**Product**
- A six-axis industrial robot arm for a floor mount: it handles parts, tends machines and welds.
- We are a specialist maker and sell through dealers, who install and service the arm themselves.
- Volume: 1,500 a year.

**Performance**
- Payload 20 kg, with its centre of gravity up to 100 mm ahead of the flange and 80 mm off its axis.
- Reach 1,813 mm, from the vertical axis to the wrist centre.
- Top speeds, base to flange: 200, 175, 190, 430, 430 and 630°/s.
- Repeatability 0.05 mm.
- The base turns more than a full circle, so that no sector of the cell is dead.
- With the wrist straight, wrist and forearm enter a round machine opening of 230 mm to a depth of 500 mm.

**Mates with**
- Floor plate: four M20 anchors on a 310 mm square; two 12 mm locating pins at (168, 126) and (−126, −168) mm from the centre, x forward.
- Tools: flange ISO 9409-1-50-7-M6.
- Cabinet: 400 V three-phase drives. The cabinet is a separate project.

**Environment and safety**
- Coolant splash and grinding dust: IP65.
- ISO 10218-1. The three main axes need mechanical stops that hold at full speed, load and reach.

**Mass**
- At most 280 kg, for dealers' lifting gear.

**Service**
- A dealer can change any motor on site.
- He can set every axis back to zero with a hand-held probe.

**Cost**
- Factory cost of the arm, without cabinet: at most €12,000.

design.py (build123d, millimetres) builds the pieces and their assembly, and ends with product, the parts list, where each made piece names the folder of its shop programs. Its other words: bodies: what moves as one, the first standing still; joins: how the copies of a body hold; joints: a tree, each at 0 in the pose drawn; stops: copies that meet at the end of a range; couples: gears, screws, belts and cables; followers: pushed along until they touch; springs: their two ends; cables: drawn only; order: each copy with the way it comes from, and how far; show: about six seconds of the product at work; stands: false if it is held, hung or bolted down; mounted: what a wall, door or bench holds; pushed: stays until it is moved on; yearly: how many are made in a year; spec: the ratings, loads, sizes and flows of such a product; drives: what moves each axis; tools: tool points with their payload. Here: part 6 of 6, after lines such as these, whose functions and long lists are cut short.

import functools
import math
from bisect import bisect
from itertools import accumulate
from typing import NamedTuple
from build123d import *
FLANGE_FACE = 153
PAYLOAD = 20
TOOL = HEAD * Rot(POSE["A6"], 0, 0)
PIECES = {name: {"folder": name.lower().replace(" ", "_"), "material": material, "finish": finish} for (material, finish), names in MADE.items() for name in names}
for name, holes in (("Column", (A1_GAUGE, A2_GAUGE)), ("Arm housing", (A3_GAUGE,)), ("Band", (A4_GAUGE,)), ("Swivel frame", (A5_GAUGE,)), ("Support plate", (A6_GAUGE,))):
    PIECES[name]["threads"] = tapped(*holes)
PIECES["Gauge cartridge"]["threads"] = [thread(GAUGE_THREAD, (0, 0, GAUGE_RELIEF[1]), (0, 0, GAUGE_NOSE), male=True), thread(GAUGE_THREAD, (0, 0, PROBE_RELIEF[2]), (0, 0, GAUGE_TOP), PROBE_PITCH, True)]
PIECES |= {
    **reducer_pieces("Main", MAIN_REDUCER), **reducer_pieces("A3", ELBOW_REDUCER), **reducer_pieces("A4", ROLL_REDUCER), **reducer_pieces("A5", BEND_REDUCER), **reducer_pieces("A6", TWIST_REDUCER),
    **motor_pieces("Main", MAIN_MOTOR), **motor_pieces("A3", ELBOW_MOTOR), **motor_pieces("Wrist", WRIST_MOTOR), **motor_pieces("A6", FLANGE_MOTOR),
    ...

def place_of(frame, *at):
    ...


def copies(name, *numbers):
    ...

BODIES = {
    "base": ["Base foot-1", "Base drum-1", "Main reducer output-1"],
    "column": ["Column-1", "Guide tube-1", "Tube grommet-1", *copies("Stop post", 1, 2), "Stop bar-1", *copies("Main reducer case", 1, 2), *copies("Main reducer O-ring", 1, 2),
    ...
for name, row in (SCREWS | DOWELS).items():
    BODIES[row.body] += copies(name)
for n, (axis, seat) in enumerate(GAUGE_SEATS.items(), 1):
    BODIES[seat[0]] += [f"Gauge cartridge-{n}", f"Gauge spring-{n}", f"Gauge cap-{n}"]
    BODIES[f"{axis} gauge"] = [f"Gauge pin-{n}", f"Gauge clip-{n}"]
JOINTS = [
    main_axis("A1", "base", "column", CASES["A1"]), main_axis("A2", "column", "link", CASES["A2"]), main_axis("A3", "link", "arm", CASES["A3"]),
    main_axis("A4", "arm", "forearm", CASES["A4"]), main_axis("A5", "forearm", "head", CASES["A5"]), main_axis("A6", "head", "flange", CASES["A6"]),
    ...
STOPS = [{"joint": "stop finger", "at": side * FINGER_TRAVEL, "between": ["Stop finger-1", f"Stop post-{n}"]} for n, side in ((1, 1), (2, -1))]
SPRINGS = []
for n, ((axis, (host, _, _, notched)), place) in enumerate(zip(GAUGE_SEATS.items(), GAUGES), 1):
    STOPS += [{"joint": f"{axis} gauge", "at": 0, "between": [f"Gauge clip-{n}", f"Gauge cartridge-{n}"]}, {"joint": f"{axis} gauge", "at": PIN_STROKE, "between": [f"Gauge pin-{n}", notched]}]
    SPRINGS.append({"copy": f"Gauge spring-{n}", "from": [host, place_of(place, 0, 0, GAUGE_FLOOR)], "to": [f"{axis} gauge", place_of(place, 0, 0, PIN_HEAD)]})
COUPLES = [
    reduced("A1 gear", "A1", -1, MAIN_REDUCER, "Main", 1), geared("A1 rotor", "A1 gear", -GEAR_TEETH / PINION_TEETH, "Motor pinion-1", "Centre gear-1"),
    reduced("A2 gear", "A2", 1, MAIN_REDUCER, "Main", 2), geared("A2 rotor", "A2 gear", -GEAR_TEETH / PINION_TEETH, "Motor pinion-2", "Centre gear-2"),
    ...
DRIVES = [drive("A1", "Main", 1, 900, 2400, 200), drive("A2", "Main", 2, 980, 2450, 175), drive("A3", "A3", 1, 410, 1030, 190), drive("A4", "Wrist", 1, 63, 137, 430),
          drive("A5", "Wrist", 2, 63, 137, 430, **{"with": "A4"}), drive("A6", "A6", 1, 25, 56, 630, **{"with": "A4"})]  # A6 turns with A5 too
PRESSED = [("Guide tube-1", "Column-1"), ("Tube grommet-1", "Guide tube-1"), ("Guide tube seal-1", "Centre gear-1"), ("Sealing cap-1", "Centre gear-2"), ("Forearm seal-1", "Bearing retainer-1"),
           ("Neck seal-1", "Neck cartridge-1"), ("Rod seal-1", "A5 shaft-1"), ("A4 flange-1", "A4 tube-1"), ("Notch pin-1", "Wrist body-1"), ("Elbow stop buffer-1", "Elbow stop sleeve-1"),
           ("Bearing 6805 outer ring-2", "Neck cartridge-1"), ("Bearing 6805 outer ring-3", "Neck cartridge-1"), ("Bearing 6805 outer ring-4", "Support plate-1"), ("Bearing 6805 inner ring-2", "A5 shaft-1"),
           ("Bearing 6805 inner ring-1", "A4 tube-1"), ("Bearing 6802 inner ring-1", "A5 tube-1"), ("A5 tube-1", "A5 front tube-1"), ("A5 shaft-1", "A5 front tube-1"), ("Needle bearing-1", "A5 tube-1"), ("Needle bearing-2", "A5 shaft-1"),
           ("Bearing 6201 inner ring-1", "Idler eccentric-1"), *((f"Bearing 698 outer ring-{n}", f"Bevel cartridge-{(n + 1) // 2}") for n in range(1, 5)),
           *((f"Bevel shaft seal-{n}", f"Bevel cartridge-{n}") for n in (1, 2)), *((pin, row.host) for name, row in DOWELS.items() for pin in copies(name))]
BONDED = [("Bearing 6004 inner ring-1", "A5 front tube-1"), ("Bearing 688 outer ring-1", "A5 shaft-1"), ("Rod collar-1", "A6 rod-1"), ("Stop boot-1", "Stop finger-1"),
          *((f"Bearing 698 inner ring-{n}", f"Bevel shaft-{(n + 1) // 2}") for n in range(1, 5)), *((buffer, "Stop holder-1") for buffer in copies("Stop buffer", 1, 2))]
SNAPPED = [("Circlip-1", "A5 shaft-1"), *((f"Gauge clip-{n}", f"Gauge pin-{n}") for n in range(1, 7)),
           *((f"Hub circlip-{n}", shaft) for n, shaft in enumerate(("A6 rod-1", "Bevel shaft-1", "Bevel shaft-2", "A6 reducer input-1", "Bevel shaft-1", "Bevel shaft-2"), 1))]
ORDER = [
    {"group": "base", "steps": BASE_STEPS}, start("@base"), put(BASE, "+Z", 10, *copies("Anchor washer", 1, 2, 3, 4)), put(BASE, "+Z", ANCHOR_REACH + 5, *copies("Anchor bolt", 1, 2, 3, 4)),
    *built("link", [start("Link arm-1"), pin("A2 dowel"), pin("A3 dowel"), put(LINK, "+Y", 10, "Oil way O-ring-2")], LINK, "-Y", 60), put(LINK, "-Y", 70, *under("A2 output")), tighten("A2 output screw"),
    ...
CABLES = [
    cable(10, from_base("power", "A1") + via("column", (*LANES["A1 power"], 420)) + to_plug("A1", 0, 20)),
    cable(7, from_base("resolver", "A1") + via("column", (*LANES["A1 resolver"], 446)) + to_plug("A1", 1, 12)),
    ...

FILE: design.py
# A1 to A3 and the mitre gears of the wrist and the head run in oil, each room with a plug to fill it and one to drain it. The strain wave units are sealed and greased.
# The aluminium castings that carry load are heat treated to T6.
# Covers, plates and flanges without an O-ring are sealed with liquid gasket, and all screws are set with thread locker, which also seals the through holes
product = {
    "name": "Six-axis industrial robot, 20 kg, reach 1813 mm",
    "yearly": 1500,
    "pieces": PIECES,
    "bodies": BODIES,
    "joins": [[*pair, how] for how, pairs in (("press", PRESSED), ("glue", BONDED), ("snap", SNAPPED), ("clamp", [("Conduit end fitting-1", "Conduit clip-1")])) for pair in pairs],
    "joints": JOINTS,
    "couples": COUPLES,
    "followers": [{"joint": "stop finger", "between": ["Stop boot-1", "Stop block-1"], "pushed": True}],
    "stops": STOPS,
    "springs": SPRINGS,
    "drives": DRIVES,
    "tools": [{"on": "Tool flange-1", "at": place_of(TOOL, FLANGE_FACE, 0, 0), "payload_kg": PAYLOAD}],
    "cables": CABLES,
    "order": ORDER,
    "show": [{"move": {"A2": 12, "A3": -10, "A5": 71}, "seconds": 1},
             {"move": {"A2": -36, "A3": -14, "A5": 123, "A6": -180}, "seconds": 1},
             {"move": {"A1": 110, "A3": -60, "A4": 180, "A5": 100, "A6": 0}, "seconds": 1.4},
             {"move": {"A2": 8, "A3": -18, "A4": 0, "A5": 83, "A6": 180}, "seconds": 1.2},
             {"move": {"A1": 0, "A2": 0, "A3": 0, "A5": 0, "A6": 0}, "seconds": 1.6}],
    "stands": False,
    "mounted": ["Base foot-1", *copies("Anchor bolt", 1, 2, 3, 4)],
    "spec": {"grams": 250000, "volts": 400, "ip": 65, "mates": [["Tool flange-1", "PCD 50"]]},
}
